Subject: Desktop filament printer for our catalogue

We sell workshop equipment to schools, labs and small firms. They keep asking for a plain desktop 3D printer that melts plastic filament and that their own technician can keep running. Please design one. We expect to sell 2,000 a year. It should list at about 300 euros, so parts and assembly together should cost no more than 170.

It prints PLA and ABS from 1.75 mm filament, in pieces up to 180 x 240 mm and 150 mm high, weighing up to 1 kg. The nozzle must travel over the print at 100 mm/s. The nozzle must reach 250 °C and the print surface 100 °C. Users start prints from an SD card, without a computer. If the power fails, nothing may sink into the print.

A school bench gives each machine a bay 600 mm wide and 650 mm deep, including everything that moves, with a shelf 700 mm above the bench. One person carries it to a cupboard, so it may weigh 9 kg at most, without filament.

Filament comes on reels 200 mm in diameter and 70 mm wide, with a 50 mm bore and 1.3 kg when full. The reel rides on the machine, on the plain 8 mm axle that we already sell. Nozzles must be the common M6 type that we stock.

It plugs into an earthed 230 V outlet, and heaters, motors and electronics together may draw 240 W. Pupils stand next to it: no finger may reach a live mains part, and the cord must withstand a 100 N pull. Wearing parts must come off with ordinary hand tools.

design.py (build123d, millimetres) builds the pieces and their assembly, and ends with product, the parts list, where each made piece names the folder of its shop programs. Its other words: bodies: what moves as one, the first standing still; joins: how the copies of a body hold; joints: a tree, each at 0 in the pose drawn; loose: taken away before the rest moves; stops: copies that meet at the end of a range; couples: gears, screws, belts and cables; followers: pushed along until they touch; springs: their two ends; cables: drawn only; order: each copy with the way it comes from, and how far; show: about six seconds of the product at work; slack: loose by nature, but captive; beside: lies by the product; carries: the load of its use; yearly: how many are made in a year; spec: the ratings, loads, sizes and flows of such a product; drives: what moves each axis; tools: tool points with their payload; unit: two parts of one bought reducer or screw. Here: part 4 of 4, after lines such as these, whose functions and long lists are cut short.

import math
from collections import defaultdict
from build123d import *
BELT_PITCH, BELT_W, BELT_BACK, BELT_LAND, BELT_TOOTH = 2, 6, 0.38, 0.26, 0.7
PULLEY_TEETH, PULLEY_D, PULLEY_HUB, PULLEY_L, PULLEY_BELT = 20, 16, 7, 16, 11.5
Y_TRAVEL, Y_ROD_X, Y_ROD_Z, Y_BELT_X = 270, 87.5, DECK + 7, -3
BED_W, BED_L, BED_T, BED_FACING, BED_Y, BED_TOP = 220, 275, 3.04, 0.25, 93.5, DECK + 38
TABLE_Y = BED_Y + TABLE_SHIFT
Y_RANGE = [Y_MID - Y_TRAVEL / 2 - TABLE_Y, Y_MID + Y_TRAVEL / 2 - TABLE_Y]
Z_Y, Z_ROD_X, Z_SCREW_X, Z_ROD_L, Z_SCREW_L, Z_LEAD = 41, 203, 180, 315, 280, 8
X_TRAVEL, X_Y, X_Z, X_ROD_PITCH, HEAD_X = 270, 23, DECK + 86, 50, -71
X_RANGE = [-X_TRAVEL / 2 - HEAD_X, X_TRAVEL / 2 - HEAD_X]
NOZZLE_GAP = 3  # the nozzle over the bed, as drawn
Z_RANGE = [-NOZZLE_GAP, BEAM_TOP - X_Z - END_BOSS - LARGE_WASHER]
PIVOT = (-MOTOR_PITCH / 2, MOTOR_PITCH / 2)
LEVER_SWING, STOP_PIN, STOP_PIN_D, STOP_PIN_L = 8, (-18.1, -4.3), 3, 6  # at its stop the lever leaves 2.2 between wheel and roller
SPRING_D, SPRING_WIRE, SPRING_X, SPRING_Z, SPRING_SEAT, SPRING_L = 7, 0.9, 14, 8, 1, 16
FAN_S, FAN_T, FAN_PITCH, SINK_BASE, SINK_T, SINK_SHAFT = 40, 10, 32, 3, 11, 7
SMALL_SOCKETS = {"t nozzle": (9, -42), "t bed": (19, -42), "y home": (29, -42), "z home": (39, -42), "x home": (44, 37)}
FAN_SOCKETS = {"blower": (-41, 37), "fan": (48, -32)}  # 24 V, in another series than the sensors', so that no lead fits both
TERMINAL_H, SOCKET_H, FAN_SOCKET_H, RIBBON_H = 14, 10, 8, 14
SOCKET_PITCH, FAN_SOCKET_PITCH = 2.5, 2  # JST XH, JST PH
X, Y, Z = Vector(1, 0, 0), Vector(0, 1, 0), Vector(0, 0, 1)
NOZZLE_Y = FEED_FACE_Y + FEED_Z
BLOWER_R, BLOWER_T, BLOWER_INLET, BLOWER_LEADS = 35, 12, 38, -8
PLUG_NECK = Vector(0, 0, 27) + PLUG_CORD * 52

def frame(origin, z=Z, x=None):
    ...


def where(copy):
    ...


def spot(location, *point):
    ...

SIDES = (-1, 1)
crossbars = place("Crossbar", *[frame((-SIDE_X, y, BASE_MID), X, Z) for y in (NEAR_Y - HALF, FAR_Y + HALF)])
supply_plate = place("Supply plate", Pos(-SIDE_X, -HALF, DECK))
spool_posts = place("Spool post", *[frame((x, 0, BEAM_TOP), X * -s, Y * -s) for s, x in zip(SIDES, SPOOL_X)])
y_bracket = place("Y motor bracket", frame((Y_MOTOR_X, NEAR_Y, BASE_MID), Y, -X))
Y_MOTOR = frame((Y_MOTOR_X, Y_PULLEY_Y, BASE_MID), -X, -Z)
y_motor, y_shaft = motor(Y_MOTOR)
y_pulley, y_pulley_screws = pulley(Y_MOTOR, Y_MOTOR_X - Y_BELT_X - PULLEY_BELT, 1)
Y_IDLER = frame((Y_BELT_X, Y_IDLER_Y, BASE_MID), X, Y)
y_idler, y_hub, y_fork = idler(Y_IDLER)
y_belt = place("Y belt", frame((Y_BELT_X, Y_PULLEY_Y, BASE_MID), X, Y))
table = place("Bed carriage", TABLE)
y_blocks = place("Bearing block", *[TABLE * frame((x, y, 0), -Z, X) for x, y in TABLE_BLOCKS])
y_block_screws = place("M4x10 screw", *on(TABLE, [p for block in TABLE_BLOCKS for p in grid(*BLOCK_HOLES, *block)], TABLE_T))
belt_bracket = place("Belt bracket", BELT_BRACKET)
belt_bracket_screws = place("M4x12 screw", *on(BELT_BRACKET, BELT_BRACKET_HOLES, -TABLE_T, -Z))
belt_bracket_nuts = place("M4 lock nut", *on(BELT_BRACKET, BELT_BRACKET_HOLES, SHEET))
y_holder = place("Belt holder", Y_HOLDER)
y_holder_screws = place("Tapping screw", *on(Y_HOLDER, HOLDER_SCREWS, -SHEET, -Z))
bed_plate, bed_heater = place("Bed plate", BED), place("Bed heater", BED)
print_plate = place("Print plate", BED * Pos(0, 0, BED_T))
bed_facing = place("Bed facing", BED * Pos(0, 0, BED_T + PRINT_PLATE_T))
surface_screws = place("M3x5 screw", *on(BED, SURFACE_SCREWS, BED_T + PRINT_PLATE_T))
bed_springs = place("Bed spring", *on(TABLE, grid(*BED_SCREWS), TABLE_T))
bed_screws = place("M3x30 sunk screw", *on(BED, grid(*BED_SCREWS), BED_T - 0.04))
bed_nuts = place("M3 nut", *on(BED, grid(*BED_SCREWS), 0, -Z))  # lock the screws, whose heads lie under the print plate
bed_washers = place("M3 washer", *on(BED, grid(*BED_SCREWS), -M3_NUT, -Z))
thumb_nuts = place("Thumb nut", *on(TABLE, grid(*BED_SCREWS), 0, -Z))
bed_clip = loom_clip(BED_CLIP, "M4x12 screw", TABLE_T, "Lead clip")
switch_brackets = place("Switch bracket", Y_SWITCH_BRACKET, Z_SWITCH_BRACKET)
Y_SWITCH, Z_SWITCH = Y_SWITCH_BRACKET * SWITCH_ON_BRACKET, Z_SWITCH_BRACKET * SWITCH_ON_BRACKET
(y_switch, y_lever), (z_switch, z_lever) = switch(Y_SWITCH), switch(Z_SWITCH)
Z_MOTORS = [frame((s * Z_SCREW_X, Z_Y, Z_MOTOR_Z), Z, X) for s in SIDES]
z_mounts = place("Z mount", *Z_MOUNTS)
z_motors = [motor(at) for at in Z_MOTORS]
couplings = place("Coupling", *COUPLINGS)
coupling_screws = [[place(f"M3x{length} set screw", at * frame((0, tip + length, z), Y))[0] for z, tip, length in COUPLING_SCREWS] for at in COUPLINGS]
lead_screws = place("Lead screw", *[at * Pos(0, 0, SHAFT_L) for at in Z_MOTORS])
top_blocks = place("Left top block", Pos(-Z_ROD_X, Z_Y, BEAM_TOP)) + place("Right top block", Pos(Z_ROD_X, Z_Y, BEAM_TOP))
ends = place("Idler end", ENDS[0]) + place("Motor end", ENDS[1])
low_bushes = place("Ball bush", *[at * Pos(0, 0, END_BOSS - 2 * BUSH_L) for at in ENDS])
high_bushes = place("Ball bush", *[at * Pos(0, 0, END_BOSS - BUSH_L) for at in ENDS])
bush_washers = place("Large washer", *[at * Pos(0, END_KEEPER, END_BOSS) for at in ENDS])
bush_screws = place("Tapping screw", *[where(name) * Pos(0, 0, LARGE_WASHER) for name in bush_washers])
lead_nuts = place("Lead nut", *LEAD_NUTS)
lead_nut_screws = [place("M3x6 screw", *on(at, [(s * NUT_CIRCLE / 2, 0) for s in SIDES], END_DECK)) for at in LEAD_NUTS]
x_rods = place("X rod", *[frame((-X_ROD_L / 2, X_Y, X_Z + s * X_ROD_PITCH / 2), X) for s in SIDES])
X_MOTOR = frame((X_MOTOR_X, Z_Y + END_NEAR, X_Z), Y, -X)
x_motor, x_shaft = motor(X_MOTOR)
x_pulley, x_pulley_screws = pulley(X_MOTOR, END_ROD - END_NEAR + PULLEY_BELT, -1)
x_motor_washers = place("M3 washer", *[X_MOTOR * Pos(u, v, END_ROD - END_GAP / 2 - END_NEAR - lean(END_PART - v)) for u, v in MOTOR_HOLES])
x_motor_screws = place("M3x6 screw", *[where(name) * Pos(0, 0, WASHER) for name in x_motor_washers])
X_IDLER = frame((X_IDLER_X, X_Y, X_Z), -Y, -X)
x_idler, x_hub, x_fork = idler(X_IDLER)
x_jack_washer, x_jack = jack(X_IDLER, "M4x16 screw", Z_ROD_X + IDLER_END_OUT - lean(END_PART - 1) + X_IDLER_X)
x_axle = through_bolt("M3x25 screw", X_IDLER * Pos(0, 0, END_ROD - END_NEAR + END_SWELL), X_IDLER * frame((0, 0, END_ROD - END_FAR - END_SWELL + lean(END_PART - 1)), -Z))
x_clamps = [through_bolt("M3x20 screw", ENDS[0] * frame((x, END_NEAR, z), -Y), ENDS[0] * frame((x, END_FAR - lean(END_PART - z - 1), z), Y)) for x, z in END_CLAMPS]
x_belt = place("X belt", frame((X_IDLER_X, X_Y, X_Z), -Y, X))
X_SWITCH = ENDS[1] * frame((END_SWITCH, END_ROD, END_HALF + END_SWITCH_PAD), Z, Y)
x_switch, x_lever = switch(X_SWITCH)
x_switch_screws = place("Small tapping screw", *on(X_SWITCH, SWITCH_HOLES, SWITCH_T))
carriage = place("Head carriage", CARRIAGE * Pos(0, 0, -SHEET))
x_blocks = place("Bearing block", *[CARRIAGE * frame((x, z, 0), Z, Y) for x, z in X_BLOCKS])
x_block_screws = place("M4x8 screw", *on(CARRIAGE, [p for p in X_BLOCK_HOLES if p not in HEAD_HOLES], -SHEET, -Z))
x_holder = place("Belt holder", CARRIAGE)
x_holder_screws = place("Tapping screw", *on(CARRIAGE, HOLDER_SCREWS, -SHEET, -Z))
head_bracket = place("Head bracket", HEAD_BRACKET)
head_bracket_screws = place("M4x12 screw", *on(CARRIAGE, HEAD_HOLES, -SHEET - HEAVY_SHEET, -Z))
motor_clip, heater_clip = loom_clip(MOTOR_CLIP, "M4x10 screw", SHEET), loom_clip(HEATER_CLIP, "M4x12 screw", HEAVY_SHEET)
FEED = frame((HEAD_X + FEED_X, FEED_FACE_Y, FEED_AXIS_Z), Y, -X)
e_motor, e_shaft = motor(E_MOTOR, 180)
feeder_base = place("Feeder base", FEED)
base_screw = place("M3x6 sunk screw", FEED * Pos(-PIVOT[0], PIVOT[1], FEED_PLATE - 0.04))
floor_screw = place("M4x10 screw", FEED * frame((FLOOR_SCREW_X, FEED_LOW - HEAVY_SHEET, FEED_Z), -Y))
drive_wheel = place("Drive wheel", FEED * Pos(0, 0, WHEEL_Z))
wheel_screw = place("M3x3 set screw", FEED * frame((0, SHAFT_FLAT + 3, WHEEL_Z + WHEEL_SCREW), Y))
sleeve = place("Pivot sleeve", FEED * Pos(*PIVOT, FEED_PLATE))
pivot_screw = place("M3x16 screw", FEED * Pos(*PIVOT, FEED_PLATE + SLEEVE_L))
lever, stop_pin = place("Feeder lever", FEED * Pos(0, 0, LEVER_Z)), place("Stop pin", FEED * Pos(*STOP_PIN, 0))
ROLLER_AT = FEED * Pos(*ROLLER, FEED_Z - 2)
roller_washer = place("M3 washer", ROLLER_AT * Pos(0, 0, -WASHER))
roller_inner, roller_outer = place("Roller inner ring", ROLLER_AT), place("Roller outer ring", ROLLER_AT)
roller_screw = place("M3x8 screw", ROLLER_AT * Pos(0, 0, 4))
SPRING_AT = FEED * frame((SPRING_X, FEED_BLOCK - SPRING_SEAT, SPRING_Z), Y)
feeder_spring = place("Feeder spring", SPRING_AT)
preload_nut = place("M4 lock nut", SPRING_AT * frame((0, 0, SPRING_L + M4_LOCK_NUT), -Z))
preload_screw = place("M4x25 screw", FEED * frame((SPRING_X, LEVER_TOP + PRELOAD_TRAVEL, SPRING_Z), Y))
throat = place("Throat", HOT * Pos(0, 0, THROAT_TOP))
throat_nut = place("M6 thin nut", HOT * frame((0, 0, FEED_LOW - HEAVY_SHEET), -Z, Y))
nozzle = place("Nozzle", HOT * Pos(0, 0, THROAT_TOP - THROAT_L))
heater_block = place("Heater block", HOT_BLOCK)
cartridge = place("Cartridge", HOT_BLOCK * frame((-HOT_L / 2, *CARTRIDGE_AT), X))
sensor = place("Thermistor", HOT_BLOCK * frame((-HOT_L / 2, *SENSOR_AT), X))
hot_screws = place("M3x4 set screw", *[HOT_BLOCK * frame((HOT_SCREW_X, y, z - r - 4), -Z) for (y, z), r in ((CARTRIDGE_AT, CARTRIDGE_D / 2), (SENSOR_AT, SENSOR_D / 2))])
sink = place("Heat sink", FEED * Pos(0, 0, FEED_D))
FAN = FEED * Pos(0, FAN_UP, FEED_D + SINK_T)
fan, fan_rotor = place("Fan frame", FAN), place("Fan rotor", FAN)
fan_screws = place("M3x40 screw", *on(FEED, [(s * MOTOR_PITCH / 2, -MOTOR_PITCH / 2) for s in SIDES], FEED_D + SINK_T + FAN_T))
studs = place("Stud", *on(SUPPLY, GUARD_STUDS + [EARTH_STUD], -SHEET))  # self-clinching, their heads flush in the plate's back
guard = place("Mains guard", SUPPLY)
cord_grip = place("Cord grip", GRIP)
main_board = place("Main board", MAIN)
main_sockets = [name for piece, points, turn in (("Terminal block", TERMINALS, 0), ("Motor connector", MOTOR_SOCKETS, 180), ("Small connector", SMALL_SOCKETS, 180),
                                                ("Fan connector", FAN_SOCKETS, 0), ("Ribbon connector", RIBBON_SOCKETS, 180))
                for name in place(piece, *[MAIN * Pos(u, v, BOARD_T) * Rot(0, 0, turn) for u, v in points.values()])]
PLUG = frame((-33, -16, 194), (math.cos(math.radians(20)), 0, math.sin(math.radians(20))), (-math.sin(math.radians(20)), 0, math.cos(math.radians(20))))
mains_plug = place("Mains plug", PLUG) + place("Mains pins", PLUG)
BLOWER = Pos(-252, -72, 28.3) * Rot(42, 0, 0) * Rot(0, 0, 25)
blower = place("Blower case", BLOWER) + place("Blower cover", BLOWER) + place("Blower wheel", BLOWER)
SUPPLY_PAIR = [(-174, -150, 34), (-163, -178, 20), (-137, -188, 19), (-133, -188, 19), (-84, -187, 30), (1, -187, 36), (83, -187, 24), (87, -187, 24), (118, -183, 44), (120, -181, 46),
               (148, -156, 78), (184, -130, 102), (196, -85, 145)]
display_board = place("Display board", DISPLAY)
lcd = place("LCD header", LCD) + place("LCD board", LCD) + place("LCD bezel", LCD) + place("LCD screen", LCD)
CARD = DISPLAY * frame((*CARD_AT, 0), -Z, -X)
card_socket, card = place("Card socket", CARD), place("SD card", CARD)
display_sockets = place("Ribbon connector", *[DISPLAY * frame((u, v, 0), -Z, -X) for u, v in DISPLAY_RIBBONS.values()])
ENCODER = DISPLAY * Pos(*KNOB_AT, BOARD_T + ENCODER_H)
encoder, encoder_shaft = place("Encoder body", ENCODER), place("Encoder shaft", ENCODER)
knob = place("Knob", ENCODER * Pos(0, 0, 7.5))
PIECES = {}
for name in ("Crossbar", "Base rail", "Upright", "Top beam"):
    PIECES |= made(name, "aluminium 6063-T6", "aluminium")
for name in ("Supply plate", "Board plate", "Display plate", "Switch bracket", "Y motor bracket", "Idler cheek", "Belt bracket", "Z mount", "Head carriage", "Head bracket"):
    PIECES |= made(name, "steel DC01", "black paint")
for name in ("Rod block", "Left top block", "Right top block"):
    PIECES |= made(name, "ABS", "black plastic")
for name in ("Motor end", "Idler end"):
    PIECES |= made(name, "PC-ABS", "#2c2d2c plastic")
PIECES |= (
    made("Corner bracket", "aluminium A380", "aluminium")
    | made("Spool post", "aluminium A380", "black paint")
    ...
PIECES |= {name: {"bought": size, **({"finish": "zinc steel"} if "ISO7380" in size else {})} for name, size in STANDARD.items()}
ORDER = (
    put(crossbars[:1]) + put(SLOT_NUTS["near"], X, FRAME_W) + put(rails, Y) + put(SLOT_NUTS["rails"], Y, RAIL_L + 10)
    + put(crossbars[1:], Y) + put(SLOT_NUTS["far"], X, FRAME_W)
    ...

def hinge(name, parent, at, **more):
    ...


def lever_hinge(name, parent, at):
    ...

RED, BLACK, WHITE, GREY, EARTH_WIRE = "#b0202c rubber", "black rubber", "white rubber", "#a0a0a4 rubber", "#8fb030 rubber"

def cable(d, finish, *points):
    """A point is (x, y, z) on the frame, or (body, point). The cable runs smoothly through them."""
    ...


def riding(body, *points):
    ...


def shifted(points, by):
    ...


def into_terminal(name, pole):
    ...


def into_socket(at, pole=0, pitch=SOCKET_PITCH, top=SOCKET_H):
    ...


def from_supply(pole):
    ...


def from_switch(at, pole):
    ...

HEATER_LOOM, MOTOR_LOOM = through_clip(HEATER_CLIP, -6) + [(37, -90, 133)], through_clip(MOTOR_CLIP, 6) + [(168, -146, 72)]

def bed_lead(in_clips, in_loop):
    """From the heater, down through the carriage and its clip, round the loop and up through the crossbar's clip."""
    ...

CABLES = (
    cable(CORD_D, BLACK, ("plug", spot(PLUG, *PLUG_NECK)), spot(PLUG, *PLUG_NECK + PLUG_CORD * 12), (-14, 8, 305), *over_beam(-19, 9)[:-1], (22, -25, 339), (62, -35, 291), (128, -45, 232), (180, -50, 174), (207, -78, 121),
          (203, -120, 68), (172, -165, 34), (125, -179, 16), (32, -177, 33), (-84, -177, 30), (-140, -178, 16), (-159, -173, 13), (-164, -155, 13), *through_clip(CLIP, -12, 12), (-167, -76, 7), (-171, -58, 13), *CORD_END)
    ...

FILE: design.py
for pole, colour in zip(SIDES, (RED, BLACK)):
    apart, sign = Vector(0, 0.6, -0.8) * pole, "+" if pole < 0 else "-"
    CABLES += (
        cable(3.2, colour, *from_supply(sign + "3"), *shifted(SUPPLY_PAIR, apart * 1.7), *into_terminal("supply", pole))
        + cable(2.8, colour, *bed_lead(X * 1.1 * pole, X * 1.9 * pole), *shifted([(70, -151, 42), (77, -161, 45), (93, -167, 49), (111, -168, 58), (145, -148, 96), (184, -135, 118), (194, -105, 155)], apart * 1.5), *into_terminal("bed", pole))
        + cable(1.8, RED, *riding("head", *[spot(where(cartridge[0]), 1.2 * pole, 0, z) for z in (0, -10)], HEATER_LOOM[0]))
        + cable(1.8, "#d0504c rubber", HEATER_LOOM[1], *shifted([(48, -102, 122), (78, -132, 104), (119, -152, 97), (170, -146, 103), (206, -125, 130)], apart), *into_terminal("nozzle", pole))
        + cable(1, WHITE, *riding("head", *[spot(where(sensor[0]), 0.6 * pole, 0, z) for z in (0, -10)], HEATER_LOOM[0]))
        + cable(1, WHITE, HEATER_LOOM[1], *shifted([(46, -104, 119), (76, -136, 96), (124, -165, 83), (175, -168, 40), (212, -120, 48)], apart * 0.6), *into_socket(SMALL_SOCKETS["t nozzle"], pole))
        + cable(1, WHITE, *bed_lead(Vector(0, 1.4, 1.8) * pole, Z * 2.2 * pole), *shifted([(68, -151, 44), (76, -160, 48), (96, -163, 46), (135, -162, 52), (185, -155, 32), (208, -100, 42)], apart * 0.6), *into_socket(SMALL_SOCKETS["t bed"], pole))
        + cable(1.2, colour, *riding("head", *[spot(FAN, 12 + 0.7 * pole, FAN_S / 2 + y, 3) for y in (0, 8)], *shifted([(HEAD_X - 17, 80, X_Z + 38), (HEAD_X - 17, 50, X_Z + 36)], X * 0.7 * pole), MOTOR_LOOM[0]))
        + cable(1.2, colour, MOTOR_LOOM[1], *shifted([(190, -130, 55), (203, -70, 50), (202, -30, 72)], apart * 0.7), *into_socket(FAN_SOCKETS["fan"], pole, FAN_SOCKET_PITCH, FAN_SOCKET_H))
        + cable(1.2, WHITE, *riding("bridge", *from_switch(X_SWITCH, pole), *shifted([(205, 20, X_Z + 36), (220, 8, X_Z + 31), (222, -20, X_Z + 27), (222, -32, X_Z + 12)], X * 0.7 * pole)),
                *shifted([(226, -40, 40), (218, -48, 26), (206, -36, 48), (198, -28, 130)], X * 0.7 * pole), *into_socket(SMALL_SOCKETS["x home"], pole))
        + cable(1.2, WHITE, *from_switch(Y_SWITCH, pole), *shifted([(126, 0, 24), (130, -25, 8), (175, -38, 10), (196, -43, 50)], apart * 0.7), *into_socket(SMALL_SOCKETS["y home"], pole))
        + cable(1.2, WHITE, *from_switch(Z_SWITCH, pole), *shifted([(-166, 8, 52), (-164, -12, 16), (-144, -50, 4), (-138, -105, 4), (-116, -146, 4), (-60, -151, 4), (110, -150, 4), (168, -148, 4), (196, -60, 12), (200, -33, 50)], apart * 0.7), *into_socket(SMALL_SOCKETS["z home"], pole))
        + cable(1.4, colour, *[spot(BLOWER, BLOWER_LEADS + pole, BLOWER_R + y, 6) for y in (-1, 8)],
                *shifted([(-268, -42, 64), (-235, -42, 62), (-200, -40, 30), (-170, -42, 5), (-134, -60, 3), (-128, -110, 3), (-105, -142, 3), (110, -146, 3), (166, -142, 3), (196, -138, 30), (200, -128, 110)], apart * 0.8),
                *into_socket(FAN_SOCKETS["blower"], pole, FAN_SOCKET_PITCH, FAN_SOCKET_H))
    )

BELT_RATIO = 360 / (PULLEY_TEETH * BELT_PITCH)  # degrees of the motor a millimetre

product = {
    "name": "Desktop FDM 3D printer",
    "yearly": 2000,
    "pieces": PIECES,
    "bodies": {
        "frame": crossbars,
        "bed": table + y_blocks + y_block_screws + belt_bracket + belt_bracket_screws + belt_bracket_nuts + y_holder + y_holder_screws
        + bed_plate + bed_heater + print_plate + bed_facing + surface_screws + bed_springs + bed_screws + bed_nuts + bed_washers + thumb_nuts + sum(bed_clip, []),
        "bridge": ends + low_bushes + high_bushes + bush_washers + bush_screws + lead_nuts + sum(lead_nut_screws, []) + x_rods + x_motor + x_motor_washers + x_motor_screws
        + x_hub + x_fork + x_jack_washer + x_jack + sum(x_axle + x_clamps[0] + x_clamps[1], []) + x_belt + x_switch + x_switch_screws,
        "head": carriage + x_blocks + x_block_screws + x_holder + x_holder_screws + head_bracket + head_bracket_screws + e_motor + feeder_base + stop_pin + base_screw + floor_screw
        + sleeve + pivot_screw + feeder_spring + throat + throat_nut + nozzle + heater_block + cartridge + sensor + hot_screws + sink + fan + fan_screws + sum(motor_clip + heater_clip, []),
        "x rotor": x_shaft + x_pulley + x_pulley_screws,
        "y rotor": y_shaft + y_pulley + y_pulley_screws,
        "x idler": x_idler,
        "y idler": y_idler,
        **{name: z_motors[k][1] + [couplings[k], lead_screws[k]] + coupling_screws[k] for k, name in enumerate(("left screw", "right screw"))},
        "feed": e_shaft + drive_wheel + wheel_screw,
        "lever": lever + roller_washer + roller_inner + roller_screw + preload_screw + preload_nut,
        "roller": roller_outer,
        "fan": fan_rotor,
        "knob": encoder_shaft + knob,
        "card": card,
        "plug": mains_plug,
        "x home": x_lever,
        "y home": y_lever,
        "z home": z_lever,
    },
    "joins": [
        *[[end, name, join] for end, join in zip(ends, ("clamp", "press")) for name in x_rods],
        *[[supply_plate[0], name, "press"] for name in studs],  # self-clinching: pressed in, their heads bed in the sheet
        [guard[0], cord_grip[0], "snap"],
        [feeder_base[0], stop_pin[0], "press"],
        *[[washer, coil, "rests"] for washer, coil in zip(bed_washers, bed_springs)],  # the springs press the bed up against its thumb nuts
        [bed_plate[0], bed_heater[0], "glue"],
        [print_plate[0], bed_facing[0], "glue"],
        *[[main_board[0], name, "solder"] for name in main_sockets],
        *[[display_board[0], name, "solder"] for name in lcd[:1] + encoder + card_socket + display_sockets],
        [lcd[0], lcd[1], "solder"],  # the module's bezel holds its glass by tabs twisted behind the board
        [encoder_shaft[0], knob[0], "press"],
    ],
    "joints": [
        {"name": "y", "type": "slide", "on": "frame", "moves": "bed", "at": [0, TABLE_Y, Y_ROD_Z], "axis": list(Y), "range": Y_RANGE},
        {"name": "z", "type": "slide", "on": "frame", "moves": "bridge", "at": [0, Z_Y, X_Z], "axis": list(Z), "range": Z_RANGE},
        {"name": "x", "type": "slide", "on": "bridge", "moves": "head", "at": [HEAD_X, X_Y, X_Z], "axis": list(X), "range": X_RANGE},
        hinge("feed", "head", FEED),
        hinge("x rotor", "bridge", X_MOTOR),
        hinge("y rotor", "frame", Y_MOTOR),
        hinge("x idler", "bridge", X_IDLER * Rot(180, 0, 0)),
        hinge("y idler", "frame", Y_IDLER * Rot(180, 0, 0)),
        hinge("left screw", "frame", Z_MOTORS[0]),
        hinge("right screw", "frame", Z_MOTORS[1]),
        hinge("lever", "head", FEED * frame((*PIVOT, SPRING_Z), -Z), range=[0, LEVER_SWING]),
        hinge("roller", "lever", ROLLER_AT),
        hinge("fan", "head", FAN),
        hinge("knob", "frame", ENCODER),
        {"name": "card", "type": "slide", "on": "frame", "moves": "card", "at": list(CARD.position), "axis": list(X), "range": [0, 25], "loose": True},
        {"name": "plug", "type": "ball", "on": "frame", "moves": "plug", "at": list(spot(PLUG, *PLUG_NECK)), "axis": list(Z), "slack": True},
        lever_hinge("x home", "bridge", X_SWITCH),
        lever_hinge("y home", "frame", Y_SWITCH),
        lever_hinge("z home", "frame", Z_SWITCH),
    ],
    "stops": [
        {"joint": "y", "at": Y_RANGE[0], "between": table + switch_brackets[:1]},
        {"joint": "y", "at": Y_RANGE[1], "between": [y_blocks[1], crossbars[1]]},
        {"joint": "x", "at": X_RANGE[0], "between": [x_blocks[0], ends[0]]},
        {"joint": "x", "at": X_RANGE[1], "between": [x_blocks[1], ends[1]]},
        {"joint": "z", "at": Z_RANGE[0], "between": [nozzle[0], bed_facing[0]]},
        {"joint": "z", "at": Z_RANGE[1], "between": [bush_washers[1], top_blocks[1]]},
        {"joint": "lever", "at": 0, "between": [roller_outer[0], drive_wheel[0]]},
        {"joint": "lever", "at": LEVER_SWING, "between": lever + stop_pin},
    ],
    "couples": [
        {"follows": "x rotor", "drive": "x", "ratio": -BELT_RATIO, "between": x_pulley + x_holder, "belt": x_belt[0]},
        {"follows": "y rotor", "drive": "y", "ratio": BELT_RATIO, "between": y_pulley + y_holder, "belt": y_belt[0]},
        {"follows": "x idler", "drive": "x rotor", "ratio": 1, "between": x_idler + x_pulley, "belt": x_belt[0]},
        {"follows": "y idler", "drive": "y rotor", "ratio": 1, "between": y_idler + y_pulley, "belt": y_belt[0]},
        *[{"follows": name, "drive": "z", "ratio": -360 / Z_LEAD, "between": [lead_screws[k], lead_nuts[k]], "unit": True} for k, name in enumerate(("left screw", "right screw"))],
    ],
    "followers": [
        {"joint": "x home", "between": x_lever + [x_blocks[1]], "toward": -1},
        {"joint": "y home", "between": y_lever + table, "toward": -1},
        {"joint": "z home", "between": z_lever + ends[:1], "toward": -1},
    ],
    "springs": [{"copy": feeder_spring[0], "from": ["head", list(SPRING_AT.position)], "to": ["lever", list(spot(SPRING_AT, 0, 0, SPRING_L))]}],
    # On its driver's 1 A a motor holds 0.25 N m and runs on 0.17. The lead screws are 35% efficient.
    "drives": [
        {"joint": "x", "by": [x_motor[1], x_shaft[0]], "rated": 26, "peak": 39, "speed": 100},
        {"joint": "y", "by": [y_motor[1], y_shaft[0]], "rated": 26, "peak": 39, "speed": 100},
        {"joint": "z", "by": [z_motors[1][0][1], z_motors[1][1][0]], "rated": 47, "peak": 68, "speed": 5},
        {"joint": "feed", "by": [e_motor[1], e_shaft[0]], "rated": 0.17, "peak": 0.25, "speed": 430},
        {"joint": "fan", "by": fan + fan_rotor, "rated": 0.0005, "peak": 0.001, "speed": 36000},
    ],
    "tools": [
        {"on": nozzle[0], "at": [HEAD_X, NOZZLE_Y, BED_TOP + NOZZLE_GAP], "payload_kg": 0},
        {"on": bed_facing[0], "at": [0, BED_Y, BED_TOP], "payload_kg": 1},
    ],
    "carries": [{"on": bed_facing, "newtons": 10}, {"on": spool_posts, "newtons": 13}],
    "beside": blower,
    "cables": CABLES,
    "order": ORDER,
    "show": [
        {"move": {"x": 170, "y": -100, "z": 0.3 - NOZZLE_GAP, "fan": 1440}, "seconds": 1.2},
        {"move": {"y": 100, "feed": 110, "fan": 2880}, "seconds": 1.1},
        {"move": {"x": -25, "feed": 220, "fan": 4320}, "seconds": 1.1},
        {"move": {"y": -100, "feed": 330, "fan": 5760}, "seconds": 1.1},
        {"move": {"x": 170, "feed": 440, "fan": 7200}, "seconds": 1.1},
        {"move": {"z": 170, "x": 71, "y": 120, "feed": 400, "fan": 8640}, "seconds": 2},
    ],
    "spec": {
        "grams": 8400,
        "volts": 230,
        "watts": 240,
        "hot": {cartridge[0]: 250, bed_heater[0]: 100},
        "mates": [[y_bracket[0], "NEMA 17"], [z_mounts[0], "NEMA 17"]],
    },
}
